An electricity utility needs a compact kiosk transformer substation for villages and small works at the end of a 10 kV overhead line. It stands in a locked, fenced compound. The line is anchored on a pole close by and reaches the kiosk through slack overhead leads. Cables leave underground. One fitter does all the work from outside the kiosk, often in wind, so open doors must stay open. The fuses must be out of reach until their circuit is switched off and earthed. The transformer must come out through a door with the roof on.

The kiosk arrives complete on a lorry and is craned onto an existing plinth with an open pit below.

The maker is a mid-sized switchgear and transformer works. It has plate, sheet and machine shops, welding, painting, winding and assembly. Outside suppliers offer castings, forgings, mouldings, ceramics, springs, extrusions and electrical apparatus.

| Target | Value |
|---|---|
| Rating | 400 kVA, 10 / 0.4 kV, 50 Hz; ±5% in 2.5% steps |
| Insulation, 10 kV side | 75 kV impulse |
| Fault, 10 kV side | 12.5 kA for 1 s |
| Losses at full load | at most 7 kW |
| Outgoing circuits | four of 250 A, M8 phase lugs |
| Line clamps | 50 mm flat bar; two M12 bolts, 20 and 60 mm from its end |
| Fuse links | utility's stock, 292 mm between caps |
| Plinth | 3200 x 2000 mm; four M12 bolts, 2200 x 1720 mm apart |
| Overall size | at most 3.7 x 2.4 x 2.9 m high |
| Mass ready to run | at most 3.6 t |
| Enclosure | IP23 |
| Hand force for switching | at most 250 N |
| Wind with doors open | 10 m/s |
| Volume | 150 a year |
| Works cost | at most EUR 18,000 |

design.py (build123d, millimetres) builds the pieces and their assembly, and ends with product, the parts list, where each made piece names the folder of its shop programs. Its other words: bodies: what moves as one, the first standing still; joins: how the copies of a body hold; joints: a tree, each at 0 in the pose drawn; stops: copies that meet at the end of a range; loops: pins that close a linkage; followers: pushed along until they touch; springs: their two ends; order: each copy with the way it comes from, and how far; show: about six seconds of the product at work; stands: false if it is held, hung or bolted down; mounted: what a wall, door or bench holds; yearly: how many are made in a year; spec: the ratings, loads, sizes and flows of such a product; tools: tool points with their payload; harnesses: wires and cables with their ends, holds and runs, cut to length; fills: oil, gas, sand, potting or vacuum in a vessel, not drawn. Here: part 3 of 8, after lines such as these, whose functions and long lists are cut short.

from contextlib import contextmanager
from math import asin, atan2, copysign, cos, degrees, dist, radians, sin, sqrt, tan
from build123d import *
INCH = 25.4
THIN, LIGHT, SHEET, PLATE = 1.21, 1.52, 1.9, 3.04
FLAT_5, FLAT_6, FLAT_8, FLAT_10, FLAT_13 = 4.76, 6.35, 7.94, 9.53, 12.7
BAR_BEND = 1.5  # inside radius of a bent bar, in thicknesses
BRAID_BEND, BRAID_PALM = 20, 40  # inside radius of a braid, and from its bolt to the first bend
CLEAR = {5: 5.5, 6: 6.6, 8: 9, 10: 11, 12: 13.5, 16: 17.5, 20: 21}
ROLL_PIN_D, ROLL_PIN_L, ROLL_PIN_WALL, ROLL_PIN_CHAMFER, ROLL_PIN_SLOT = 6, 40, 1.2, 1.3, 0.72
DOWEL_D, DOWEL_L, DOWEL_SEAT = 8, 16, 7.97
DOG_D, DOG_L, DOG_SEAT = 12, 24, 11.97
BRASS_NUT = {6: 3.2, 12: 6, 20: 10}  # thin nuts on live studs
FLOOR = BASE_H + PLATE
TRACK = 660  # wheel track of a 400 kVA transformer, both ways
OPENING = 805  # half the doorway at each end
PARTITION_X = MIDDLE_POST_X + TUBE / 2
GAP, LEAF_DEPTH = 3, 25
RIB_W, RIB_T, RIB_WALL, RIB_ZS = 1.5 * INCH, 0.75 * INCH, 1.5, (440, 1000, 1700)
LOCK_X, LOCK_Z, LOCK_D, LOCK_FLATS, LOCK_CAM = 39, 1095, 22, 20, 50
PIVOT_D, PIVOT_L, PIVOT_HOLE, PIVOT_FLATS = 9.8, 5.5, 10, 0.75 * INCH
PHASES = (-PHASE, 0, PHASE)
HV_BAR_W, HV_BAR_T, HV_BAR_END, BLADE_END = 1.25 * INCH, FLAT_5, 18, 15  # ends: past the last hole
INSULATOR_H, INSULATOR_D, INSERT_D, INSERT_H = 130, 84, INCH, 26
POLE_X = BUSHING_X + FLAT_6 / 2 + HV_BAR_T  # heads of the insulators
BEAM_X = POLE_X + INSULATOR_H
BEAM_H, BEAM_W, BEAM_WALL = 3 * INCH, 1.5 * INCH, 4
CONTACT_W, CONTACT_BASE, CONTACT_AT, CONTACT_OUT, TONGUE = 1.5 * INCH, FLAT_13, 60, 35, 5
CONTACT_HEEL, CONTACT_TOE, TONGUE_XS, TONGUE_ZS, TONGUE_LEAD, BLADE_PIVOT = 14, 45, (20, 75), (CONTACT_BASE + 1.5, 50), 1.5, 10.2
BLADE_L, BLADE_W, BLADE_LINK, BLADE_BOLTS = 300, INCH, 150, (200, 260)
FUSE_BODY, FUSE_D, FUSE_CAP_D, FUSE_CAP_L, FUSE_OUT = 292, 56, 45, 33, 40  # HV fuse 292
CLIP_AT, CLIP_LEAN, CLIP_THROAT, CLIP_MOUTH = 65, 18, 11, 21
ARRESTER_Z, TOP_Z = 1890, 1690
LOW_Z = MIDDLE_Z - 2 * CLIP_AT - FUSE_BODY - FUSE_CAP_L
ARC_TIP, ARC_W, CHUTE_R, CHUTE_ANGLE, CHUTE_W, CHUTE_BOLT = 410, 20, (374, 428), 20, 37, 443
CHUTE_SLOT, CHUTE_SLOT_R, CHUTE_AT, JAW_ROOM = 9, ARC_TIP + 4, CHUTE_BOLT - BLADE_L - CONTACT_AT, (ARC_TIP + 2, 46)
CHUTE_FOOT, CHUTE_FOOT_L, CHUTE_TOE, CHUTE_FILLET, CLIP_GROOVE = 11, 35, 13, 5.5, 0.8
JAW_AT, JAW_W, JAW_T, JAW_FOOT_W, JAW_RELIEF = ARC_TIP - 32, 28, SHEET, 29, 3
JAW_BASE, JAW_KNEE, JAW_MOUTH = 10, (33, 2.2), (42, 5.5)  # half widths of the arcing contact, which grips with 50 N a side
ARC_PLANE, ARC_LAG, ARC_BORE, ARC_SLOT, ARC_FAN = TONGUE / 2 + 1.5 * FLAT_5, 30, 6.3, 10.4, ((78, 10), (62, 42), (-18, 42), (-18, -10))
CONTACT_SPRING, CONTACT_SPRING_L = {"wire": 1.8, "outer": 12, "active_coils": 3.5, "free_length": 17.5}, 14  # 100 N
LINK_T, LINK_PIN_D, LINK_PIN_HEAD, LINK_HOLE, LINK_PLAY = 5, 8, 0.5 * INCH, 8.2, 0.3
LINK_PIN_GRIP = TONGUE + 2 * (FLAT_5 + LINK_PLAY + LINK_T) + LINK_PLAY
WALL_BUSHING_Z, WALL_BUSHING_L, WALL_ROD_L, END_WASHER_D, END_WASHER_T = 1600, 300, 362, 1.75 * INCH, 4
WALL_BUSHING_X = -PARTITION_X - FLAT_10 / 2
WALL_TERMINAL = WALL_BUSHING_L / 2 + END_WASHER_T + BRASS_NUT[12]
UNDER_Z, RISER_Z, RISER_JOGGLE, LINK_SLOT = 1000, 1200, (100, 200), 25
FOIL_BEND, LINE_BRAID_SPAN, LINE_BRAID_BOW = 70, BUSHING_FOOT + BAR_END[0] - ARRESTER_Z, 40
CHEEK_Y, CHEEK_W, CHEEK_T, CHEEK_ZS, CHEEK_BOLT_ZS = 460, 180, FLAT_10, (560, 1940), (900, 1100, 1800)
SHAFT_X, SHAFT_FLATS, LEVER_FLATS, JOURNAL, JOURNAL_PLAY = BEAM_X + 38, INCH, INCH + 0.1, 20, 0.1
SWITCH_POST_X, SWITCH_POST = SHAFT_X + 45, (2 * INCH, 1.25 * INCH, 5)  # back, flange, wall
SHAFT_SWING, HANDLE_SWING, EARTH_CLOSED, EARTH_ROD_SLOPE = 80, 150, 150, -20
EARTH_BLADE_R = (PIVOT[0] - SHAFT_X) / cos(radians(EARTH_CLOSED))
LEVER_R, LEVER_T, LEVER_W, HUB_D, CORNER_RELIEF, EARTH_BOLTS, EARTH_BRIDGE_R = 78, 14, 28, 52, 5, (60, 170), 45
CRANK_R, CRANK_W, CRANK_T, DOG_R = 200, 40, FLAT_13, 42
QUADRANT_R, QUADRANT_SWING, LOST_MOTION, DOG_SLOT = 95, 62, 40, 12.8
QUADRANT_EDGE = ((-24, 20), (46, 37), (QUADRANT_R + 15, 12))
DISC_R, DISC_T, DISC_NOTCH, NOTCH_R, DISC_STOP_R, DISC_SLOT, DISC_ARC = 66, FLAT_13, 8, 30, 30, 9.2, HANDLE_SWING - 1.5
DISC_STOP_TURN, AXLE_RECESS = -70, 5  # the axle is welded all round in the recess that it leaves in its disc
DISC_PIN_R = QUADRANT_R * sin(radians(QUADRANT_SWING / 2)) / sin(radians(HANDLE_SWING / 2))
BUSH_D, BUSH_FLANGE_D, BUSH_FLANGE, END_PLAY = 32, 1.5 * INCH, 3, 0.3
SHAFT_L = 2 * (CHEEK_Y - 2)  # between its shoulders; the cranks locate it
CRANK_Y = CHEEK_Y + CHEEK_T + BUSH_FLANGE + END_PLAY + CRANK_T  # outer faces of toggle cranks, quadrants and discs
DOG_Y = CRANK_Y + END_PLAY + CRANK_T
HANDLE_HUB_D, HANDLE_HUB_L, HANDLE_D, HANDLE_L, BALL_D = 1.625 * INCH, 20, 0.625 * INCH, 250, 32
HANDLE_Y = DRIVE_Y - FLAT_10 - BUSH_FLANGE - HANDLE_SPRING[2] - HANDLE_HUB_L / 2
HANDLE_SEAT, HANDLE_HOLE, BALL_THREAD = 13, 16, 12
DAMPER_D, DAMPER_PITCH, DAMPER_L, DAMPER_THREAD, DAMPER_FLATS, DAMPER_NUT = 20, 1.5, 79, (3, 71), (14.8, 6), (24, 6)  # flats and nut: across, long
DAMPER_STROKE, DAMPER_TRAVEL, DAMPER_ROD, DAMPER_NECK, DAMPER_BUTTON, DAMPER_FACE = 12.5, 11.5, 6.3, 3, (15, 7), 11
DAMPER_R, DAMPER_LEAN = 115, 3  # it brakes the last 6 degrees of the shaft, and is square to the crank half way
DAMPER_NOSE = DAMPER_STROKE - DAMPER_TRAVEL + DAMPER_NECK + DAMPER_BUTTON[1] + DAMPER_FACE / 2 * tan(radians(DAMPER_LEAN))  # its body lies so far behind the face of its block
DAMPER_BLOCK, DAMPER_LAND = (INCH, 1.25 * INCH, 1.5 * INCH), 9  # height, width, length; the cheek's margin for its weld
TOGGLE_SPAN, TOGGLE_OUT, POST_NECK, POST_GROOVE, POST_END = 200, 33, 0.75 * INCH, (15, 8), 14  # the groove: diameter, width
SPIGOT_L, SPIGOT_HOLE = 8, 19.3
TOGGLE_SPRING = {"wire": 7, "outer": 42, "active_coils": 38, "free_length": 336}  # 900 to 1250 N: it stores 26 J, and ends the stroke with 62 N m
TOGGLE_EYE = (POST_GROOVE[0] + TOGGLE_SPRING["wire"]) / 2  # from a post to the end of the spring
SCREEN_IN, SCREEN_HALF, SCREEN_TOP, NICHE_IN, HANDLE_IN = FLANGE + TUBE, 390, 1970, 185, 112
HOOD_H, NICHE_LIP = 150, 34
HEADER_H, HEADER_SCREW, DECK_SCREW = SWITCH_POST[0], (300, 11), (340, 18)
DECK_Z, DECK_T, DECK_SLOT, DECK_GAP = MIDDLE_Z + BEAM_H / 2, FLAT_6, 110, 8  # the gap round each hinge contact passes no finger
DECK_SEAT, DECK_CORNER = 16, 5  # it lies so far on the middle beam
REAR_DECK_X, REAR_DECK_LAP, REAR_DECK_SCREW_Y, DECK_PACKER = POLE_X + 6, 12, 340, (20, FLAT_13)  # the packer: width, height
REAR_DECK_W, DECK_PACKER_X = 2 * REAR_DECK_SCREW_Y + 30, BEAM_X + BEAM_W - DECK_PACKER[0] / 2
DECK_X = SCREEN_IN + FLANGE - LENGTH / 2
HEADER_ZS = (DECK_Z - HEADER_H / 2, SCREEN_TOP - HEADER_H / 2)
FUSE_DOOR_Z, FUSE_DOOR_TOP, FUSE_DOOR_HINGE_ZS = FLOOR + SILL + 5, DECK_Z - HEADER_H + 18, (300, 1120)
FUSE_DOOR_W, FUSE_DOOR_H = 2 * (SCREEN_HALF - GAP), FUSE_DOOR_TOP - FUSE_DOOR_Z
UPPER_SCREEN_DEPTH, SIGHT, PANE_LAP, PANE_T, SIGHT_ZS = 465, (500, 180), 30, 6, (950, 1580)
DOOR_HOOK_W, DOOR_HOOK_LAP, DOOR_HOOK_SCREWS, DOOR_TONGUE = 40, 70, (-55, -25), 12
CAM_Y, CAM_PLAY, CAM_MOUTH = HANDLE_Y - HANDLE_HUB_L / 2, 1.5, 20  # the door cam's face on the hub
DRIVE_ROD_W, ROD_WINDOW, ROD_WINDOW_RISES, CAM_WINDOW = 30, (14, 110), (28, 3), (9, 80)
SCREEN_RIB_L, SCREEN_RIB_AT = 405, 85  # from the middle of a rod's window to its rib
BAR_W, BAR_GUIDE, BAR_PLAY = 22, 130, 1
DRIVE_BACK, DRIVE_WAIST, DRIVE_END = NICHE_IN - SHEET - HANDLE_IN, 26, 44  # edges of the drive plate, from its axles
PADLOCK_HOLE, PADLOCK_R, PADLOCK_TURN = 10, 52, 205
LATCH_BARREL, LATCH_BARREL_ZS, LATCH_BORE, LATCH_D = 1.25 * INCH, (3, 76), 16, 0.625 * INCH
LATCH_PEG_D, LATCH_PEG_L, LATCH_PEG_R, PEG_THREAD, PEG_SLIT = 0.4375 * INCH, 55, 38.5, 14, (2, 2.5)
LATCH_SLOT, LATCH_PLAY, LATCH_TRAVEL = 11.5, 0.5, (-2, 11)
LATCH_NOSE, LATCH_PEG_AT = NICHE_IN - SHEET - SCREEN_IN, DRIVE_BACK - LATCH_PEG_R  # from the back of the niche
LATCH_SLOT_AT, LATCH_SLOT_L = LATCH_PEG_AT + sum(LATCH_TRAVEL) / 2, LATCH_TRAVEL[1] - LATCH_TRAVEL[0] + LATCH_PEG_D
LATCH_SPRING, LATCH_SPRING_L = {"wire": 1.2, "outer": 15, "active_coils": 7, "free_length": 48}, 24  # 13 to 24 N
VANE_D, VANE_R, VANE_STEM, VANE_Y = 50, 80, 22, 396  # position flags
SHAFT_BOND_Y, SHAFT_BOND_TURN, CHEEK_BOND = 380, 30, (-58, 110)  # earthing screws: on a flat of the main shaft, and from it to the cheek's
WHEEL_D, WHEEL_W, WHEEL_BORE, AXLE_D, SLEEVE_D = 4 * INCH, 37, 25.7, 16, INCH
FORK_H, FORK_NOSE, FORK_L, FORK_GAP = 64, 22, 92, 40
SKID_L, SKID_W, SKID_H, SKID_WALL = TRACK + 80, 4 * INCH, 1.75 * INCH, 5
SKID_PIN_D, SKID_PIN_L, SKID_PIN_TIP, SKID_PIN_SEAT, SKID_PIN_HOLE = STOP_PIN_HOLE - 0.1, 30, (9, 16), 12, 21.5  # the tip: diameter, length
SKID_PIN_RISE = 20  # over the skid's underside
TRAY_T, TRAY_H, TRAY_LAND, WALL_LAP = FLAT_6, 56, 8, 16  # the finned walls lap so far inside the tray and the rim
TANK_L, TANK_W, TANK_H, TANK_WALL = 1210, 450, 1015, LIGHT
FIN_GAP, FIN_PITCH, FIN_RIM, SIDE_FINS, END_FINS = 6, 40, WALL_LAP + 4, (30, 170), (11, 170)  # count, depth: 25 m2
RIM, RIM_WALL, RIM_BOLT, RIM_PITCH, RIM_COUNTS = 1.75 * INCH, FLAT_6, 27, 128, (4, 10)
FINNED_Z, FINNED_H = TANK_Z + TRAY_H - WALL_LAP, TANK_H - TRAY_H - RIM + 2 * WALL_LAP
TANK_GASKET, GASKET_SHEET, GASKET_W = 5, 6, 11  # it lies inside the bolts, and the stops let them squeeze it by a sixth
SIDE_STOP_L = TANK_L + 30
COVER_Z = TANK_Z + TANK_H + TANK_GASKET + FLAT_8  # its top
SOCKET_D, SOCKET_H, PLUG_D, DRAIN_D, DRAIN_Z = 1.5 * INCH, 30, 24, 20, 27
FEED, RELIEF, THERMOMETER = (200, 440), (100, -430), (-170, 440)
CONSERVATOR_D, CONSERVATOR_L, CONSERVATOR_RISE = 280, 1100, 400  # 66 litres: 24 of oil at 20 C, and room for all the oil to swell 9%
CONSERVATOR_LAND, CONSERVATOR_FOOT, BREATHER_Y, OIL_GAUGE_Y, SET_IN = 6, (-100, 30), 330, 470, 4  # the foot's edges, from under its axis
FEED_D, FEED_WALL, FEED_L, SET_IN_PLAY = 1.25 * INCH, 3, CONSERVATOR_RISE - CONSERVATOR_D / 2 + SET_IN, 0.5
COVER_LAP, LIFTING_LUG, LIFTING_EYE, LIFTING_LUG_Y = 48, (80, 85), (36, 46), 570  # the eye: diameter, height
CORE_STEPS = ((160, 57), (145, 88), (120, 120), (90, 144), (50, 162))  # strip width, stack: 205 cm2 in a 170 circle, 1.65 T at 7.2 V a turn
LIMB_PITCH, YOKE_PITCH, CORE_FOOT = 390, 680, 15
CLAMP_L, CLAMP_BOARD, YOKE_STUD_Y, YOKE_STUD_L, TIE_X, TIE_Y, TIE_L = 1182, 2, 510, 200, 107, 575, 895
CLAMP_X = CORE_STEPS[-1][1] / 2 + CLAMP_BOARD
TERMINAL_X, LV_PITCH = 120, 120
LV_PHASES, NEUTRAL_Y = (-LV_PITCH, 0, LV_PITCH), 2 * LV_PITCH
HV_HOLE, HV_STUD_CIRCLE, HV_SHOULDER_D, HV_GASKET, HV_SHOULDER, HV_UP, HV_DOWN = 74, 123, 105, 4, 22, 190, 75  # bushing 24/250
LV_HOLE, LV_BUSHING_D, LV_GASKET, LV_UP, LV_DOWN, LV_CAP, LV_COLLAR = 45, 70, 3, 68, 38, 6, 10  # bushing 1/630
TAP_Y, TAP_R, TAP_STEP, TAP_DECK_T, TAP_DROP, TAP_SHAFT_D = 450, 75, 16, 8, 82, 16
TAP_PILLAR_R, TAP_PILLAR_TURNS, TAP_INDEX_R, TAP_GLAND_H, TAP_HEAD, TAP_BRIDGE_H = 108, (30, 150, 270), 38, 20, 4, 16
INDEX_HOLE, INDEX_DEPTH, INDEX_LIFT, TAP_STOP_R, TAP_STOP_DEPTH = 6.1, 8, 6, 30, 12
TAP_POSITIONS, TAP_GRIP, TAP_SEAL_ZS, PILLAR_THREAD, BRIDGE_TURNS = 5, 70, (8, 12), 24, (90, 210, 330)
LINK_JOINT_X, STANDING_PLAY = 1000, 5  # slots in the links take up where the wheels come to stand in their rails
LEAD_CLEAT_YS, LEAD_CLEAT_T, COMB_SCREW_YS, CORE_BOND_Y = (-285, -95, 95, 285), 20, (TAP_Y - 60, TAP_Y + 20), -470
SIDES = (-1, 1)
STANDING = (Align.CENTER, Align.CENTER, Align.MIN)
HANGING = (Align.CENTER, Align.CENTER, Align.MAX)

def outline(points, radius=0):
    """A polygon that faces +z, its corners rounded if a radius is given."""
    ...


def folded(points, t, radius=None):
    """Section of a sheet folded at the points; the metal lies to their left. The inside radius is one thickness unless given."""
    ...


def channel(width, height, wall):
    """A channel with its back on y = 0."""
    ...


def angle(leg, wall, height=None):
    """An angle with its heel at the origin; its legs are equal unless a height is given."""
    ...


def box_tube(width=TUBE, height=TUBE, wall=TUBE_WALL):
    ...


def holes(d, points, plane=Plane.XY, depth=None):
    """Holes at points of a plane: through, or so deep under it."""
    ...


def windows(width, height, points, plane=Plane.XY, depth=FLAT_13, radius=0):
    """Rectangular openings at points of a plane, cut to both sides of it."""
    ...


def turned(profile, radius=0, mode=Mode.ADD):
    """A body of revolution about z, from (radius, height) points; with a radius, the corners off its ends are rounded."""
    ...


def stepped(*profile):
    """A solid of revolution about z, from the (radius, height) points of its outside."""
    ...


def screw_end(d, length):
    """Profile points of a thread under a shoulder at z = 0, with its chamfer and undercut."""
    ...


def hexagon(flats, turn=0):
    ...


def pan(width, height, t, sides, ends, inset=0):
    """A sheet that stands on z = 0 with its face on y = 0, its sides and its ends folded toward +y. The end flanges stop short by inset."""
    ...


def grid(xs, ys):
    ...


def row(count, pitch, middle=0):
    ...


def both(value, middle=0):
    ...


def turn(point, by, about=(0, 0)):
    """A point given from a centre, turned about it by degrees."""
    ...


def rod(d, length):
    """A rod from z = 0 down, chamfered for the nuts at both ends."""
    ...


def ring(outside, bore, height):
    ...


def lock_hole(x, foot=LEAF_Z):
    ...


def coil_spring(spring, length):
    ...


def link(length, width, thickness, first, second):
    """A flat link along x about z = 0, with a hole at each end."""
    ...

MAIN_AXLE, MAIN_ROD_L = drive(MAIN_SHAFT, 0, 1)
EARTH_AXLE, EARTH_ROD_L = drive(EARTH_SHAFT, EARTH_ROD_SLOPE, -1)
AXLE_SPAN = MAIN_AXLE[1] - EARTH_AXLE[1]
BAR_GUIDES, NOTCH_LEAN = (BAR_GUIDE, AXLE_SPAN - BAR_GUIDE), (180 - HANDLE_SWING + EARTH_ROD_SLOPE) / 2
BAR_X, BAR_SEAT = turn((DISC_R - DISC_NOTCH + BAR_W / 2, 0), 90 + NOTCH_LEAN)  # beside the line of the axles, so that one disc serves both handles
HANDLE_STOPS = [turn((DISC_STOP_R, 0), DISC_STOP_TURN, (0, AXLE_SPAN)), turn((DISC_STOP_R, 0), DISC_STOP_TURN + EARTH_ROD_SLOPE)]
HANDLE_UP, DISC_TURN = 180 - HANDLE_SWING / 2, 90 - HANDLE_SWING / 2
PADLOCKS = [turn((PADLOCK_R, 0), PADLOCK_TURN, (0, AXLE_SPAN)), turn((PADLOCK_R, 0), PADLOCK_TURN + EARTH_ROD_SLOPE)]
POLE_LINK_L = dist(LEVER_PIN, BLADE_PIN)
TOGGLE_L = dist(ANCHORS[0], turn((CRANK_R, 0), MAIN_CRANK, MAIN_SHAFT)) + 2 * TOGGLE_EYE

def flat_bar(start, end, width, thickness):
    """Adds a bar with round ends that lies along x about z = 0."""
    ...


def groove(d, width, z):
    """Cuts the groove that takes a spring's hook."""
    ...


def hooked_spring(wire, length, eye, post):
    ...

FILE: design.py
def make_arcing_contact():
    foot, neck, toe, z = CONTACT_BASE - CONTACT_OUT, JAW_AT + JAW_W + JAW_RELIEF, CHUTE_BOLT + CHUTE_TOE - 1, JAW_FOOT_W / 2
    leg = [(foot + JAW_T, JAW_BASE), JAW_KNEE, JAW_MOUTH]
    line = [*[(y, ARC_PLANE - half) for y, half in leg[::-1]], *[(y, ARC_PLANE + half) for y, half in leg]]
    with BuildPart() as jaw:
        extrude(Plane.YZ.offset(JAW_AT) * folded(line, JAW_T, 2 * JAW_T), JAW_W)
        plan = [(JAW_AT, 2 * ARC_PLANE - z), (neck, 2 * ARC_PLANE - z), (neck, -z), (toe, -z), (toe, z), (JAW_AT, z)]
        extrude(Plane.XZ.offset(-foot) * outline(plan), -JAW_T)
        holes(CLEAR[8], [(CHUTE_BOLT, 0)], Plane.XZ)
    return jaw.part


def make_arc_chute():
    """The arc boils gas off the walls of its narrow slot, which blows it out."""
    foot, beyond = CONTACT_BASE - CONTACT_OUT + JAW_T, 2 * CHUTE_R[1]
    with BuildPart() as chute:
        with BuildSketch() as side:
            Circle(CHUTE_R[1])
            Circle(CHUTE_R[0], mode=Mode.SUBTRACT)
            add(outline([(BLADE_L, JAW_ROOM[1]), JAW_ROOM, (JAW_ROOM[0], foot), (beyond, foot), *[turn((r, 0), CHUTE_ANGLE) for r in (beyond, BLADE_L)]]), mode=Mode.INTERSECT)
            with Locations((CHUTE_BOLT + CHUTE_TOE, foot)):
                Rectangle(CHUTE_FOOT_L, CHUTE_FOOT, align=(Align.MAX, Align.MIN))
            fillet([side.vertices().sort_by_distance((*corner, 0))[0] for corner in (JAW_ROOM, (CHUTE_R[1], foot + CHUTE_FOOT))], CHUTE_FILLET)
        extrude(amount=CHUTE_W / 2, both=True)
        with BuildSketch(Plane.XY.offset(ARC_PLANE)):
            Circle(CHUTE_SLOT_R)
        extrude(amount=CHUTE_SLOT / 2, both=True, mode=Mode.SUBTRACT)
        holes(CLEAR[8], [(CHUTE_BOLT, 0)], Plane.XZ)
    return chute.part


def make_contact_spring():
    return coil_spring(CONTACT_SPRING, CONTACT_SPRING_L)


def make_pole_link():
    return link(POLE_LINK_L, 24, LINK_T, LINK_HOLE, LINK_HOLE)


def make_link_pin():
    r, head, z = LINK_PIN_D / 2, LINK_PIN_HEAD / 2, -LINK_PIN_GRIP
    with BuildPart() as pin:
        stepped((r - 0.5, z - 3.5), (r, z - 3), (r, z - CLIP_GROOVE), (3, z - CLIP_GROOVE), (3, z), (r, z), (r, 0), (head, 0), (head, 2.5), (head - 0.5, 3))  # groove for DIN 6799 6
    return pin.part


def make_e_clip():
    """DIN 6799 6."""
    with BuildPart() as clip:
        Cylinder(6, 0.7, align=STANDING)
        Hole(3)
        windows(6, 5.2, [(4, 0)])
    return clip.part


def lever_blank(length, thickness, hole, places):
    """A lever before its hexagon is cut."""
    with BuildPart() as arm:
        flat_bar(0, length + LEVER_W / 2, LEVER_W, thickness)
        Cylinder(HUB_D / 2, thickness)
        fillet(arm.edges().filter_by(Axis.Z).filter_by_position(Axis.X, HUB_D / 4, HUB_D / 2), 10)
        Hole(int(LEVER_FLATS) / 2)
        holes(hole, grid(places, [0]))
    return arm.part


def lever(length, thickness, hole, places):
    """A lever for the hexagon shaft; a set screw on one flat keeps its place."""
    with BuildPart() as arm:
        add(lever_blank(length, thickness, hole, places))
        extrude(hexagon(LEVER_FLATS), thickness, both=True, mode=Mode.SUBTRACT)
        holes(6, [(0, 0)], Plane.XZ.offset(HUB_D / 2), HUB_D / 2)
    return arm.part


RELIEFS = [turn((LEVER_FLATS / sqrt(3) - 1, 0), by) for by in range(0, 360, 60)]


def make_pole_lever():
    with BuildPart() as arm:
        add(lever(LEVER_R, LEVER_T, LINK_HOLE, [LEVER_R]))
        holes(CORNER_RELIEF, RELIEFS)  # the corners of the milled hexagon
    return arm.part


def make_earth_lever():
    """It carries the current from a pair of blades to the bridge on its edge."""
    with BuildPart() as arm:
        add(lever(EARTH_BOLTS[1], FLAT_13, CLEAR[6], EARTH_BOLTS))
        holes(8, [(EARTH_BRIDGE_R, 0)], Plane.XZ)
    return arm.part


def make_earth_blade():
    with BuildPart() as blade:
        flat_bar(EARTH_BOLTS[0] - BLADE_END, round(EARTH_BLADE_R) + BLADE_END, BLADE_W, FLAT_5)
        holes(CLEAR[6], grid(EARTH_BOLTS, [0]))
    return blade.part


SHAFT_PIN_ZS = (CRANK_T / 2 - CRANK_Y, DOG_Y - CRANK_T / 2)


def make_switch_shaft():
    with BuildPart() as shaft:
        with Locations((0, 0, DOG_Y)):
            Cylinder((JOURNAL - JOURNAL_PLAY) / 2, CRANK_Y + DOG_Y, align=HANGING)
        chamfer(shaft.edges().filter_by(GeomType.CIRCLE), 1)
        extrude(hexagon(SHAFT_FLATS), SHAFT_L / 2, both=True)
        holes(ROLL_PIN_D, grid([0], SHAFT_PIN_ZS), Plane.XZ)
        holes(8, [(0, -SHAFT_BOND_Y), (0, VANE_Y)], Plane.YZ.rotated((0, 0, SHAFT_BOND_TURN)))
    return shaft.part


def make_position_flag():
    """It is screwed to a flat of the shaft, and shows its face to the door only while the blades stand open."""
    with BuildPart() as flag:
        with BuildSketch():
            with Locations((VANE_R / 2, 0)):
                SlotCenterToCenter(VANE_R, VANE_STEM)
            with Locations((VANE_R, 0)):
                Circle(VANE_D / 2)
        extrude(amount=SHEET)
        holes(CLEAR[8], [(0, 0)])
    return flag.part


def make_shaft_bush():
    with BuildPart() as bush:
        Cylinder(BUSH_FLANGE_D / 2, BUSH_FLANGE, align=STANDING)
        Cylinder(BUSH_D / 2 + 0.025, FLAT_10 + END_PLAY, align=HANGING)
        chamfer(bush.edges().sort_by(Axis.Z)[0], 0.5)
        Hole(JOURNAL / 2)
    return bush.part


def crank(radius, hole):
    with BuildPart() as arm:
        add(link(radius, CRANK_W, CRANK_T, JOURNAL, hole))
        holes(ROLL_PIN_D, [(0, 0)], Plane.XZ)
    return arm.part


def make_crank():
    return crank(CRANK_R, SPIGOT_HOLE)


def make_dog_crank():
    return crank(DOG_R, DOG_SEAT)


def make_drive_quadrant():
    """The rod swings it loose on the shaft. An end of its slot pushes the dog past dead centre, and the slot then lets the shaft fly home ahead of the hand."""
    with BuildPart() as quadrant:
        with BuildSketch():
            add(outline([*QUADRANT_EDGE, *[(x, -y) for x, y in QUADRANT_EDGE[::-1]]], 10))
            with BuildLine(mode=Mode.PRIVATE):
                lost = CenterArc((0, 0), DOG_R, -LOST_MOTION / 2, LOST_MOTION)
            SlotArc(lost, DOG_SLOT, mode=Mode.SUBTRACT)
        extrude(amount=CRANK_T / 2, both=True)
        Hole(JOURNAL / 2)
        holes(8, [(QUADRANT_R, 0)])
    return quadrant.part


def make_damper_block():
    """It is welded to the cheek with the blades set home. The crank comes to rest on its face, 1 short of the end of the damper's stroke."""
    height, width, length = DAMPER_BLOCK
    y, lean = width / 2, width / 2 * tan(radians(DAMPER_LEAN))
    with BuildPart() as block:
        extrude(Plane.YZ * outline([(-y, lean), (y, -lean), (y, -length), (-y, -length)]), height / 2, both=True)
        Hole(DAMPER_D / 2)
    return block.part


def make_damper_body():
    """Its nose is at z = 0."""
    (start, end), (flats, flats_l), (nut, nut_l) = DAMPER_THREAD, DAMPER_FLATS, DAMPER_NUT
    with BuildPart() as body:
        Cylinder(DAMPER_D / 2 - DAMPER_PITCH, DAMPER_L, align=HANGING)
        with Locations((0, 0, -start)):
            Cylinder(DAMPER_D / 2, end - start, align=HANGING)
        windows(DAMPER_D, DAMPER_D, grid([0], both((flats + DAMPER_D) / 2)), Plane.XY.offset(-DAMPER_L), flats_l)
        extrude(Plane.XY.offset(DAMPER_NOSE - DAMPER_BLOCK[2]) * hexagon(nut, 90), -nut_l)
        holes(DAMPER_ROD + 0.2, [(0, 0)], depth=DAMPER_STROKE + 2 * DAMPER_ROD + 2)
    return body.part


def make_damper_rod():
    (d, height), r, neck = DAMPER_BUTTON, DAMPER_ROD / 2, DAMPER_STROKE + DAMPER_NECK
    with BuildPart() as piston:
        stepped((r, -2 * DAMPER_ROD), (r, neck), (d / 2, neck), (d / 2, neck + height))
        chamfer(piston.edges().filter_by(GeomType.CIRCLE).sort_by(Axis.Z)[-1], (d - DAMPER_FACE) / 2)
    return piston.part


def hook_post(hook):
    """It is plug-welded into a plate whose outer face is z = 0, and has a groove for a spring's hook."""
    with BuildPart() as post:
        with Locations((0, 0, round(hook) + POST_END)):
            add(rod(POST_NECK, SPIGOT_L + round(hook) + POST_END))
        groove(*POST_GROOVE, hook)
    return post.part


def make_spring_post():
    return hook_post(TOGGLE_OUT)


def make_spring_anchor():
    return hook_post(TOGGLE_OUT + CRANK_Y - CHEEK_Y - CHEEK_T)


def make_toggle_spring():
    """Hooked over anchor and post, it pulls its crank away from dead centre and holds it against either stop."""
    return hooked_spring(TOGGLE_SPRING, TOGGLE_L, TOGGLE_EYE, POST_NECK)


def make_main_rod():
    return link(MAIN_ROD_L, DRIVE_ROD_W, FLAT_8, PIVOT_HOLE, PIVOT_HOLE)


def make_earth_rod():
    return link(EARTH_ROD_L, DRIVE_ROD_W, FLAT_8, PIVOT_HOLE, PIVOT_HOLE)


def make_drive_plate():
    """The earthing handle's axle is its origin."""
    half = [(-DRIVE_WAIST, DRIVE_END), (-DISC_R, DRIVE_END), (-DISC_R, -DRIVE_END), (DRIVE_BACK, -DRIVE_END)]
    with BuildPart() as plate:
        with BuildSketch():
            add(outline([*half, *[(x, AXLE_SPAN - y) for x, y in half[::-1]]], 5))
            with Locations((DRIVE_BACK - LATCH_SLOT_AT, 0)):
                SlotOverall(LATCH_SLOT_L + 2 * LATCH_PLAY, LATCH_SLOT + 2 * LATCH_PLAY, mode=Mode.SUBTRACT)
        extrude(amount=FLAT_10 / 2, both=True)
        holes(PADLOCK_HOLE, PADLOCKS)
        holes(BUSH_D, [(0, 0), (0, AXLE_SPAN)])
        holes(8, grid([BAR_X], BAR_GUIDES))
        holes(DOWEL_SEAT, HANDLE_STOPS)
    return plate.part


def make_drive_disc():
    """Crank for the rod, and blocking plate: the interlock bar must lie in its notch before the other disc can turn."""
    with BuildPart() as disc:
        with BuildSketch():
            Circle(DISC_R)
            with Locations(turn((DISC_R - DISC_NOTCH + NOTCH_R, 0), HANDLE_UP - NOTCH_LEAN)):
                Circle(NOTCH_R, mode=Mode.SUBTRACT)
            with BuildLine(mode=Mode.PRIVATE):
                stroke = CenterArc((0, 0), DISC_STOP_R, 270 + DISC_STOP_TURN - DISC_ARC / 2, DISC_ARC)
            SlotArc(stroke, DISC_SLOT, mode=Mode.SUBTRACT)  # its ends stop the handle
        extrude(amount=DISC_T / 2, both=True)
        Hole(JOURNAL / 2)
        holes(8, [(DISC_PIN_R, 0)])
        holes(PADLOCK_HOLE, [turn((PADLOCK_R, 0), PADLOCK_TURN - DISC_TURN - by) for by in (0, HANDLE_SWING)])  # a padlock holds it at either end
    return disc.part


def make_interlock_bar():
    """One notch longer than the gap between the discs. The earthing handle's axle is its origin."""
    with BuildPart() as bar:
        flat_bar(BAR_SEAT - BAR_W / 2, AXLE_SPAN - DISC_R - BAR_PLAY, BAR_W, FLAT_5)
        with BuildSketch():
            with Locations(*[(x - DISC_NOTCH / 2, 0) for x in BAR_GUIDES]):
                SlotCenterToCenter(DISC_NOTCH + BAR_PLAY, PIVOT_HOLE + 0.3)
        extrude(amount=FLAT_5, both=True, mode=Mode.SUBTRACT)
    return bar.part


def make_door_cam():
    """It turns with the earthing handle. Its rim holds the fuse door's tongue, whose pull goes through the axle, until the gate comes round at the end of the stroke.

    There the latch peg follows the opening door into the notch and holds the handle.
    """
    inner, gate = HANDLE_IN - SCREEN_IN, 180 - HANDLE_SWING
    tongue, peg = inner + FLAT_6 / 2, LATCH_PEG_R - LATCH_TRAVEL[0] / 2
    past, notch = degrees(atan2(DOOR_TONGUE / 2 - CAM_PLAY, inner)), LATCH_SLOT + 2 * LATCH_PLAY
    with BuildPart() as cam:
        with BuildSketch():
            Circle(DISC_R)
            with BuildLine(mode=Mode.PRIVATE):
                tongue_way = CenterArc((0, 0), tongue, gate, HANDLE_SWING + past)
                peg_way = CenterArc((0, 0), peg, -HANDLE_SWING, HANDLE_SWING)
            SlotArc(tongue_way, FLAT_6 + 2 * CAM_PLAY, mode=Mode.SUBTRACT)
            SlotArc(peg_way, notch - LATCH_TRAVEL[0], mode=Mode.SUBTRACT)
            half = [(inner - 2 * CAM_PLAY, DOOR_TONGUE / 2 + CAM_PLAY), (DISC_R - FLAT_8, DOOR_TONGUE / 2 + CAM_PLAY), (DISC_R + 1, CAM_MOUTH / 2)]
            add(outline([turn(point, gate) for point in (*half, *[(x, -y) for x, y in half[::-1]])]), mode=Mode.SUBTRACT)
            with Locations(turn((LATCH_PEG_R - LATCH_TRAVEL[1] / 2, 0), -HANDLE_SWING)):
                SlotCenterToCenter(LATCH_TRAVEL[1], notch, rotation=-HANDLE_SWING, mode=Mode.SUBTRACT)
        extrude(amount=-FLAT_10)
        Hole(CLEAR[JOURNAL] / 2)
    return cam.part


def make_latch_barrel():
    """z = 0 is the back of the niche, on which the spring seats; the ends of the slot stop the peg."""
    with BuildPart() as barrel:
        with Locations((0, 0, LATCH_BARREL_ZS[0])):
            Box(INCH, LATCH_BARREL, LATCH_BARREL_ZS[1] - LATCH_BARREL_ZS[0], align=STANDING)
        holes(LATCH_BORE, [(0, 0)])
        with BuildSketch(Plane.XZ):
            with Locations((0, LATCH_SLOT_AT)):
                SlotOverall(LATCH_SLOT_L, LATCH_SLOT, rotation=90)
        extrude(amount=-LATCH_BARREL, mode=Mode.SUBTRACT)
    return barrel.part


def make_latch_plunger():
    """The shut fuse door presses it in. Let go, it puts its peg into the notch of the door cam."""
    with BuildPart() as plunger:
        with Locations((0, 0, LATCH_SPRING_L)):
            Cylinder(LATCH_D / 2, LATCH_NOSE - LATCH_SPRING_L, align=STANDING)
        chamfer(plunger.edges().sort_by(Axis.Z)[-1], 2)
        holes(8, [(0, LATCH_PEG_AT)], Plane.XZ)
    return plunger.part


def make_latch_peg():
    """The barrel and the drive plate bear it on both sides of the cam; its thread is set with locking compound."""
    r = LATCH_PEG_D / 2
    with BuildPart() as pin:
        stepped(*screw_end(8, PEG_THREAD), (r, 0), (r, LATCH_PEG_L - 0.5), (r - 0.5, LATCH_PEG_L))
        windows(2 * LATCH_PEG_D, PEG_SLIT[0], [(0, 0)], Plane.XY.offset(LATCH_PEG_L), PEG_SLIT[1])
    return pin.part


def make_latch_spring():
    return coil_spring(LATCH_SPRING, LATCH_SPRING_L)


def make_drive_axle():
    with BuildPart() as axle:
        with Locations((0, 0, -AXLE_RECESS)):
            add(rod(JOURNAL - JOURNAL_PLAY, CRANK_Y - CAM_Y - AXLE_RECESS))
        holes(ROLL_PIN_D, [(0, HANDLE_Y - CRANK_Y)], Plane.XZ)
    return axle.part

def make_handle_hub():
    with BuildPart() as hub:
        Cylinder(HANDLE_HUB_D / 2, HANDLE_HUB_L)
        Hole(JOURNAL / 2)
        holes(ROLL_PIN_D, [(0, 0)], Plane.XZ)
        holes(HANDLE_HOLE, [(0, 0)], Plane.YZ.offset(HANDLE_HUB_D / 2), HANDLE_HUB_D / 2 - HANDLE_SEAT)
    return hub.part


def make_handle_lever():
    with BuildPart() as bar:
        stepped(*[(r, HANDLE_L - z) for r, z in screw_end(8, BALL_THREAD)], (HANDLE_D / 2, HANDLE_L), (HANDLE_D / 2, HANDLE_SEAT))
    return bar.part


def make_ball_knob():
    """DIN 319."""
    with BuildPart() as knob:
        with Locations((0, 0, 13)):
            Sphere(BALL_D / 2)
        split(bisect_by=Plane.XY)
        holes(8, [(0, 0)], Plane.YX, 15)
    return knob.part


def niche():
    """Adds a deep channel that closes the doorway beside the fuse door; z = 0 is half its height."""
    points = [(OPENING, SCREEN_IN), (OPENING, NICHE_IN), (SCREEN_HALF, NICHE_IN), (SCREEN_HALF, SCREEN_IN), (SCREEN_HALF + NICHE_LIP, SCREEN_IN)]
    extrude(folded([(x - SCREEN_HALF, y - SCREEN_IN) for x, y in points], SHEET), (SCREEN_TOP - FLOOR) / 2, both=True)


def make_side_screen():
    with BuildPart() as screen:
        niche()
    return screen.part


def make_drive_screen():
    x, z = CRANK_Y + 3 - SCREEN_HALF, (SCREEN_TOP + FLOOR) / 2
    rods = [(x, axle[1] + rise - z) for axle, rise in zip((MAIN_AXLE, EARTH_AXLE), ROD_WINDOW_RISES)]
    with BuildPart() as screen:
        niche()
        windows(*ROD_WINDOW, rods, Plane.XZ.offset(SCREEN_IN - NICHE_IN), radius=4)
        windows(*CAM_WINDOW, [(LEAF_DEPTH + 4, LOCK_Z - z)], Plane.YZ, radius=2)
        holes(CLEAR[LATCH_BORE], [(SHEET + LATCH_BARREL / 2, EARTH_AXLE[1] - z)], Plane.XZ, SHEET)
    return screen.part


def make_screen_rib():
    """One lies behind each handle, and takes the thrust of its rod from the drive plate to the screen's folds."""
    with BuildPart() as rib:
        extrude(Plane.YZ * box_tube(RIB_T, RIB_W, RIB_WALL), SCREEN_RIB_L / 2, both=True)
    return rib.part


HEADER_SCREWS, DECK_SCREWS = grid(both(HEADER_SCREW[0]), HEADER_SCREW[1:]), grid(both(DECK_SCREW[0]), DECK_SCREW[1:])
SCREEN_SCREWS = [(x, middle + z) for middle in HEADER_ZS for x, z in HEADER_SCREWS]
REAR_DECK_SCREWS = grid(both(REAR_DECK_SCREW_Y), [0])


def make_screen_header():
    """One lies over the fuse door and carries the deck, the other under the hood; the upper screen is screwed to both."""
    with BuildPart() as header:
        extrude(Plane.YZ * Rot(Z=-90) * channel(*SWITCH_POST), SCREEN_HALF, both=True)
        holes(6, HEADER_SCREWS, Plane.XZ)
        holes(6, DECK_SCREWS, Plane.XY.offset(HEADER_H / 2), SWITCH_POST[2])
    return header.part


def make_insulating_deck():
    """Roof of the fuse bay, from the header at y = 0 to the middle beam. Its slots follow the tongue and the foot of each hinge contact, and widen for the insulator under the rear deck."""
    length, x = BEAM_X + DECK_SEAT - DECK_X, FUSE_DOOR_W / 2
    widths = (TONGUE + 2 * DECK_GAP, CONTACT_W + 2 * DECK_GAP, DECK_SLOT)
    steps = (POLE_X - TONGUE_ZS[1] - DECK_GAP, POLE_X - CONTACT_BASE - DECK_GAP, REAR_DECK_X + REAR_DECK_LAP, BEAM_X + DECK_SEAT)
    half = [(width / 2, depth - DECK_X) for n, width in enumerate(widths) for depth in steps[n : n + 2]]
    slots = [(y + s * across, depth) for y in PHASES for s in SIDES for across, depth in half[::s]]
    with BuildPart() as deck:
        extrude(outline([(-x, 0), (-x, length), *slots, (x, length), (x, 0)], DECK_CORNER), DECK_T)
        holes(CLEAR[6], DECK_SCREWS)
    return deck.part


def make_rear_deck():
    """It shuts the deck's slots behind the hinge contacts, and stands clear of the deck and the porcelain. Its screws lie on the x axis."""
    with BuildPart() as deck:
        with BuildSketch():
            with Locations((0, DECK_PACKER[0] / 2)):
                RectangleRounded(REAR_DECK_W, BEAM_X + BEAM_W - REAR_DECK_X, DECK_CORNER, align=(Align.CENTER, Align.MAX))
        extrude(amount=DECK_T)
        holes(CLEAR[6], REAR_DECK_SCREWS)
    return deck.part


def make_deck_packer():
    with BuildPart() as packer:
        Box(REAR_DECK_W, *DECK_PACKER, align=HANGING)
        holes(CLEAR[6], REAR_DECK_SCREWS)
    return packer.part


def make_upper_screen():
    """With its two wings it shuts the line side in above the deck; the open gap is seen through its window. z = 0 is the ground."""
    x, low, high = FUSE_DOOR_W / 2, DECK_Z + DECK_T + 2, SCREEN_TOP - HEADER_H - 2
    with BuildPart() as screen:
        extrude(Plane.XY.offset(low) * folded([(-x, UPPER_SCREEN_DEPTH), (-x, 0), (x, 0), (x, UPPER_SCREEN_DEPTH)], SHEET), high - low)
        with Locations((0, 0, FUSE_DOOR_TOP + GAP)):
            Box(FUSE_DOOR_W - 4 * SHEET, SHEET, SCREEN_TOP - FUSE_DOOR_TOP - 2 * GAP, align=(Align.CENTER, Align.MIN, Align.MIN))
        windows(*SIGHT, [(0, SIGHT_ZS[1])], Plane.XZ, radius=20)
        holes(CLEAR[6], SCREEN_SCREWS, Plane.XZ)
    return screen.part


def make_window_pane():
    """It is bonded on from behind, so that the pressure of an arc seats it."""
    with BuildPart() as pane:
        Box(SIGHT[0] + 2 * PANE_LAP, SIGHT[1] + 2 * PANE_LAP, PANE_T, align=STANDING)
    return pane.part


def make_screen_hood():
    """It covers both niches, and its upstand bars the way over the screens to the live bars."""
    back = NICHE_IN - SCREEN_IN + 2 * SHEET
    with BuildPart() as hood:
        extrude(Plane.YZ * folded([(0, 0), (back, 0), (back, HOOD_H)], SHEET), OPENING, both=True)
    return hood.part


def make_fuse_door():
    with BuildPart() as door:
        pan(FUSE_DOOR_W, FUSE_DOOR_H, SHEET, LEAF_DEPTH, LEAF_DEPTH)
        lock_hole(SCREEN_HALF - LOCK_X, FUSE_DOOR_Z)
        windows(*SIGHT, [(0, SIGHT_ZS[0] - FUSE_DOOR_Z)], Plane.XZ, radius=20)
        holes(CLEAR[6], [(SCREEN_HALF + x, EARTH_AXLE[1] - FUSE_DOOR_Z) for x in DOOR_HOOK_SCREWS], Plane.XZ)
    return door.part


def make_door_hook():
    """It is screwed on from inside the fuse door, and its tongue lies in the door cam. x = 0 is the door's jamb."""
    half = [(-DOOR_HOOK_LAP, DOOR_HOOK_W / 2), (NICHE_LIP - FLAT_10, DOOR_HOOK_W / 2), (NICHE_LIP, DOOR_TONGUE / 2), (round(CAM_Y - SCREEN_HALF), DOOR_TONGUE / 2)]
    with BuildPart() as hook:
        extrude(outline([*half, *[(x, -y) for x, y in half[::-1]]], 1.5), FLAT_6)
        holes(6, grid(DOOR_HOOK_SCREWS, [0]))
    return hook.part


def bent_bar(points, width, thickness, radius=None):
    """Adds a flat bar whose one face follows (x, z) points."""
    extrude(Plane.XZ * folded(points, thickness, radius or BAR_BEND * thickness), width / 2, both=True)


def make_hv_dropper():
    """From the arrester to the fixed contact, whose bolt is at z = 0."""
    top = ARRESTER_Z - TOP_Z
    with BuildPart() as bar:
        with Locations((0, 0, -HV_BAR_END)):
            Box(HV_BAR_T, HV_BAR_W, top + 2 * HV_BAR_END, align=(Align.MAX, Align.CENTER, Align.MIN))
        holes(CLEAR[10], grid([0], [0, CHUTE_AT, top]), Plane.YZ)
    return bar.part


def make_line_braid():
    """From the arrester's screw, which is the x axis, to a roof bushing. Its bow takes up where the roof has come to lie."""
    top = LINE_BRAID_SPAN
    with BuildPart() as braid:
        bent_bar([(0, -HV_BAR_END), (0, BRAID_PALM), (-LINE_BRAID_BOW, top / 2), (-FLAT_6, top - BRAID_PALM), (-FLAT_6, top + HV_BAR_END)], HV_BAR_W, HV_BAR_T, BRAID_BEND)
        holes(CLEAR[10], [(0, 0)], Plane.YZ)
        holes(CLEAR[12], [(0, top)], Plane.YZ)
    return braid.part


def make_hv_riser():
    """From under the earth contact, back through the frame and up to the partition's bushing."""
    post, stud = -PARTITION_X - INSULATOR_H - POLE_X, WALL_BUSHING_X - WALL_TERMINAL - POLE_X
    under, held, top = UNDER_Z - LOW_Z, RISER_Z - LOW_Z, WALL_BUSHING_Z - LOW_Z
    with BuildPart() as bar:
        bent_bar([(0, -HV_BAR_END), (0, under), (post, under), (post, held + RISER_JOGGLE[0]), (stud, held + RISER_JOGGLE[1]), (stud, top + HV_BAR_END)], HV_BAR_W, HV_BAR_T)
        holes(CLEAR[10], grid([0], [0, CLIP_AT, held]), Plane.YZ)
        holes(CLEAR[12], [(0, top)], Plane.YZ)
    return bar.part


def make_hv_foil_link():
    """From the partition's bushing to the transformer's stud, which is the z axis. Its loose foils give in the bend, and load neither porcelain."""
    x, z = WALL_BUSHING_X + WALL_TERMINAL + TERMINAL_X, WALL_BUSHING_Z - COVER_Z - HV_UP - END_WASHER_T - BRASS_NUT[12]
    with BuildPart() as bar:
        bent_bar([(x, z + HV_BAR_END), (x, 0), (HV_BAR_END + STANDING_PLAY, 0)], HV_BAR_W, HV_BAR_T, FOIL_BEND)
        holes(CLEAR[12], [(0, z)], Plane.YZ)
        with BuildSketch():
            with Locations(((STANDING_PLAY - LINK_SLOT) / 2, 0)):
                SlotCenterToCenter(LINK_SLOT + STANDING_PLAY, CLEAR[12])
        extrude(amount=HV_BAR_T, mode=Mode.SUBTRACT)
    return bar.part


def make_fuse_clip():
    """HV clips 292: its two V jaws are sprung against a 45 cap."""
    waist, lean = FUSE_CAP_D / 2 / cos(radians(CLIP_LEAN)), tan(radians(CLIP_LEAN))
    jaw = [(waist - (FUSE_OUT - LIGHT) * lean, LIGHT), (waist, FUSE_OUT), (waist - CLIP_THROAT * lean, FUSE_OUT + CLIP_THROAT), (waist + 2, FUSE_OUT + CLIP_MOUTH)]
    with BuildPart() as clip:
        extrude(Plane.YZ * folded([*jaw[::-1], *[(-y, z) for y, z in jaw]], LIGHT, 2 * LIGHT), FUSE_CAP_L / 2, both=True)
        holes(CLEAR[8], [(0, 0)])
    return clip.part


def make_hv_fuse():
    with BuildPart() as fuse:
        Cylinder(FUSE_CAP_D / 2, FUSE_BODY + 2 * FUSE_CAP_L)
        chamfer(fuse.edges().filter_by(GeomType.CIRCLE), 1.5)
        Cylinder(FUSE_D / 2, FUSE_BODY)
    return fuse.part


# ---------------------------------------------------------------- transformer

TANK_HALF = (TANK_W / 2 + TANK_WALL, TANK_L / 2 + TANK_WALL)
RIM_ROWS = {
    **{(s, 0, 0): grid([s * (TANK_HALF[0] + RIM_BOLT)], row(RIM_COUNTS[1], RIM_PITCH)) for s in SIDES},
    **{(0, s, 0): grid(row(RIM_COUNTS[0], RIM_PITCH), [s * (TANK_HALF[1] + RIM_BOLT)]) for s in SIDES},
}
COVER_BOLTS = [point for points in RIM_ROWS.values() for point in points]
TAP_STUDS = [turn((TAP_R, 0), by) for middle in BRIDGE_TURNS[::-1] for by in row(TAP_POSITIONS + 1, TAP_STEP, middle)]  # 40 of oil between the phases
TAP_PILLARS = [turn((TAP_PILLAR_R, 0), by) for by in TAP_PILLAR_TURNS]
INDEX_HOLES = [turn((TAP_INDEX_R, 0), by) for by in row(TAP_POSITIONS, TAP_STEP, 90)]
TAP_STOPS = [turn((TAP_STOP_R, s * (ROLL_PIN_L + DOWEL_D + END_PLAY) / 2), 90 + s * 2 * TAP_STEP) for s in SIDES]


def make_tank_floor():
    """A tray. The fins end 4 from its edge and 4 from the rim, so that these take the oil's thrust and the thin wall is not bent."""
    x = TANK_HALF[0] + TRAY_T
    with BuildPart() as floor:
        extrude(Plane.XZ * folded([(-x, TRAY_H), (-x, -TRAY_T), (x, -TRAY_T), (x, TRAY_H)], TRAY_T, BAR_BEND * TRAY_T), TANK_HALF[1] + TRAY_T + TRAY_LAND, both=True)
    return floor.part


def make_tray_end():
    with BuildPart() as end:
        with BuildSketch() as face:
            Rectangle(2 * TANK_HALF[0], TRAY_H, align=(Align.CENTER, Align.MIN))
            fillet(face.vertices().group_by(Axis.Y)[0], BAR_BEND * TRAY_T)
        extrude(amount=TRAY_T)
    return end.part


def make_drain_end():
    with BuildPart() as end:
        add(make_tray_end())
        holes(DRAIN_D, [(0, DRAIN_Z)])
    return end.part


def finned_wall(length, count, depth):
    """Adds a wall whose hollow fins cool the oil and carry its thrust to tray and rim."""
    fins = row(count, FIN_PITCH, length / 2)
    Box(length, TANK_WALL, FINNED_H, align=Align.MIN)
    with Locations(*[(x, 0, FINNED_H / 2) for x in fins]):
        Box(FIN_GAP + 2 * TANK_WALL, depth, FINNED_H - 2 * FIN_RIM, align=(Align.CENTER, Align.MIN, Align.CENTER))
        Box(FIN_GAP, depth - TANK_WALL, FINNED_H - 2 * FIN_RIM - 2 * TANK_WALL, align=(Align.CENTER, Align.MIN, Align.CENTER), mode=Mode.SUBTRACT)


def make_tank_side():
    with BuildPart() as wall:
        finned_wall(2 * TANK_HALF[1], *SIDE_FINS)
    return wall.part


def make_tank_end():
    with BuildPart() as wall:
        finned_wall(TANK_W, *END_FINS)
    return wall.part


def rim(half, count):
    """A mitred angle; its heel is the x axis and its flange points toward +y."""
    with BuildPart() as member:
        extrude(Plane.YZ * Rot(Z=-90) * angle(RIM, RIM_WALL), half + RIM, both=True)
        extrude(outline([(-half, 0), (half, 0), (half + RIM, RIM), (-half - RIM, RIM)]), -RIM, mode=Mode.INTERSECT)
        holes(CLEAR[10], grid(row(count, RIM_PITCH), [RIM_BOLT]))
    return member.part


def make_rim_side():
    return rim(TANK_HALF[1], RIM_COUNTS[1])


def make_rim_end():
    return rim(TANK_HALF[0], RIM_COUNTS[0])


def make_skid():
    with BuildPart() as skid:
        extrude(Plane.YZ * channel(SKID_W, SKID_H, SKID_WALL), SKID_L / 2, both=True)
        holes(SKID_PIN_HOLE, grid(both(TRACK / 2), [SKID_PIN_RISE]), Plane.XZ)
    return skid.part


def make_wheel_cheek():
    """Two of them under a skid carry a wheel's axle, which is the x axis."""
    with BuildPart() as cheek:
        with BuildSketch(Plane.YZ) as face:
            with Locations((0, FORK_H)):
                Trapezoid(FORK_L, FORK_H + FORK_NOSE, 75, rotation=180, align=(Align.CENTER, Align.MIN))
            fillet(face.vertices().group_by(Axis.Y)[0], FORK_NOSE - 4)
        extrude(amount=FLAT_8 / 2, both=True)
        holes(AXLE_D + 0.5, [(0, 0)], Plane.YZ)
    return cheek.part


def make_wheel():
    with BuildPart() as wheel:
        Cylinder(WHEEL_D / 2, WHEEL_W)
        chamfer(wheel.edges().filter_by(GeomType.CIRCLE), 2)
        Cylinder(20, FORK_GAP - 1)
        Hole(WHEEL_BORE / 2)
    return wheel.part


def make_axle_sleeve():
    return ring(SLEEVE_D, AXLE_D + 0.5, FORK_GAP)


def make_tank_socket():
    return ring(SOCKET_D, PLUG_D, SOCKET_H)


def plug():
    """Adds the M24 x 1.5 thread and the sealing collar that all tank fittings have."""
    shank(PLUG_D, 14)
    Cylinder(14.5, 4, align=STANDING)
    extrude(hexagon(22), 13)


def make_oil_plug():
    with BuildPart() as fitting:
        plug()
    return fitting.part


def make_relief_valve():
    with BuildPart() as valve:
        plug()
        turned([(0, 13), (10, 13), (10, 24), (24, 24), (24, 52), (18, 58), (0, 58)])
        holes(14, [(0, 0)], Plane.YX.offset(14), 40)
    return valve.part


def make_oil_gauge():
    with BuildPart() as gauge:
        plug()
        turned([(0, 13), (10, 13), (10, 20), (16, 20), (16, 80), (10, 88), (0, 88)])
        turned([(0, -14), (2, -14), (2, -180), (9, -180), (9, -220), (0, -220)])  # float, at the level of 20 C
    return gauge.part


def make_thermometer():
    with BuildPart() as thermometer:
        plug()
        Cylinder(6, 120, align=HANGING)  # pocket
        Cylinder(6, 40, align=STANDING)
        with Locations(Location((0, 0, 70), (90, 0, 0))):
            Cylinder(32, 20)
    return thermometer.part


def make_tank_gasket():
    with BuildPart() as gasket:
        with BuildSketch():
            Rectangle(2 * (TANK_HALF[0] + GASKET_W), 2 * (TANK_HALF[1] + GASKET_W))
            Rectangle(2 * TANK_HALF[0], 2 * TANK_HALF[1], mode=Mode.SUBTRACT)
        extrude(amount=GASKET_SHEET)
    return gasket.part


def gasket_stop(length, count):
    """A flat along the rim, through which the bolts clamp the cover."""
    with BuildPart() as stop:
        Box(length, INCH, TANK_GASKET, align=STANDING)
        holes(CLEAR[10], grid(row(count, RIM_PITCH), [0]))
    return stop.part


def make_side_stop():
    return gasket_stop(SIDE_STOP_L, RIM_COUNTS[1])


def make_end_stop():
    return gasket_stop(TANK_W, RIM_COUNTS[0])


def make_tank_cover():
    with BuildPart() as cover:
        with BuildSketch():
            RectangleRounded(TANK_W + 2 * COVER_LAP, TANK_L + 2 * COVER_LAP, 6)
        extrude(amount=-FLAT_8)
        holes(CLEAR[10], COVER_BOLTS)
        holes(HV_HOLE, grid([-TERMINAL_X], PHASES))
        holes(LV_HOLE, grid([TERMINAL_X], [*LV_PHASES, NEUTRAL_Y]))
        holes(22, [FEED, RELIEF, THERMOMETER])
        holes(TAP_SHAFT_D + 1, [(0, TAP_Y)])
    return cover.part


def make_lifting_lug():
    """It stands in the plane of the sling."""
    with BuildPart() as lug:
        with BuildSketch(Plane.YZ) as face:
            Rectangle(*LIFTING_LUG, align=(Align.CENTER, Align.MIN))
            fillet(face.vertices().group_by(Axis.Y)[-1], 30)
        extrude(amount=FLAT_10 / 2, both=True)
        holes(LIFTING_EYE[0], [(0, LIFTING_EYE[1])], Plane.YZ)
    return lug.part


def make_conservator_shell():
    """The oil swells into it, so that the tank bears only the oil's head. It is rolled about the y axis, with its seam toward +x."""
    r = CONSERVATOR_D / 2
    with BuildPart() as shell:
        with BuildSketch(Plane.XZ):
            Circle(r)
            Circle(r - SHEET, mode=Mode.SUBTRACT)
        extrude(amount=CONSERVATOR_L / 2, both=True)
        holes(SOCKET_D + SET_IN_PLAY, grid([0], (BREATHER_Y, OIL_GAUGE_Y)), Plane.XY.offset(r), r)
        holes(FEED_D + SET_IN_PLAY, [(0, FEED[1])], depth=r)
    return shell.part


def make_conservator_end():
    """It shuts the shell, whose axis is its origin, and is its leg on the tank cover."""
    with BuildPart() as end:
        with BuildSketch() as face:
            Circle(CONSERVATOR_D / 2 + CONSERVATOR_LAND)
            add(outline([*grid(CONSERVATOR_FOOT, [-CONSERVATOR_RISE]), *grid(CONSERVATOR_FOOT[::-1], [0])]))
            fillet(face.vertices().filter_by_position(Axis.Y, -CONSERVATOR_D, -1), 20)
        extrude(amount=FLAT_5 / 2, both=True)
    return end.part


def make_feed_pipe():
    return ring(FEED_D, FEED_D - 2 * FEED_WALL, FEED_L)


def make_breather():
    """It dries the air that the conservator draws in; oil is topped up through its socket."""
    with BuildPart() as breather:
        plug()
        turned([(0, 13), (10, 13), (10, 24), (32, 24), (32, 104), (36, 104), (36, 116), (30, 120), (0, 120)])
        holes(14, [(0, 0)], Plane.YX.offset(14), 40)
    return breather.part


def stacked(strip):
    """Adds the core's five packets; strip gives one sheet's corners (y, z) from half its width. All ends are mitred."""
    for width, stack in CORE_STEPS:
        extrude(Plane.YZ * outline(strip(width / 2)), stack / 2, both=True)


def make_outer_limb():
    with BuildPart() as limb:
        stacked(lambda w: [(w, -w), (w, YOKE_PITCH + w), (-w, YOKE_PITCH - w), (-w, w)])
    return limb.part


def make_middle_limb():
    with BuildPart() as limb:
        stacked(lambda w: [(0, 0), (w, w), (w, YOKE_PITCH - w), (0, YOKE_PITCH), (-w, YOKE_PITCH - w), (-w, w)])
    return limb.part


def make_yoke():
    y = LIMB_PITCH
    with BuildPart() as yoke:
        stacked(lambda w: [(0, 0), (w, w), (y - w, w), (y + w, -w), (-y - w, -w), (w - y, w), (-w, w)])
    return yoke.part


def make_yoke_clamp():
    with BuildPart() as clamp:
        extrude(Plane.YZ * Rot(Z=-90) * channel(SKID_W, SKID_H, SKID_WALL), CLAMP_L / 2, both=True)
        holes(CLEAR[16], grid(both(YOKE_STUD_Y), [0]), Plane.XZ)
        holes(CLEAR[12], grid(both(TIE_Y), [TIE_X - CLAMP_X]))
        holes(CLEAR[8], [(CORE_BOND_Y, TIE_X - CLAMP_X)], Plane.XY.offset(SKID_W / 2), SKID_WALL)
        holes(CLEAR[5], grid(LEAD_CLEAT_YS + COMB_SCREW_YS, [TIE_X - CLAMP_X]), Plane.XY.offset(SKID_W / 2), SKID_WALL)
    return clamp.part
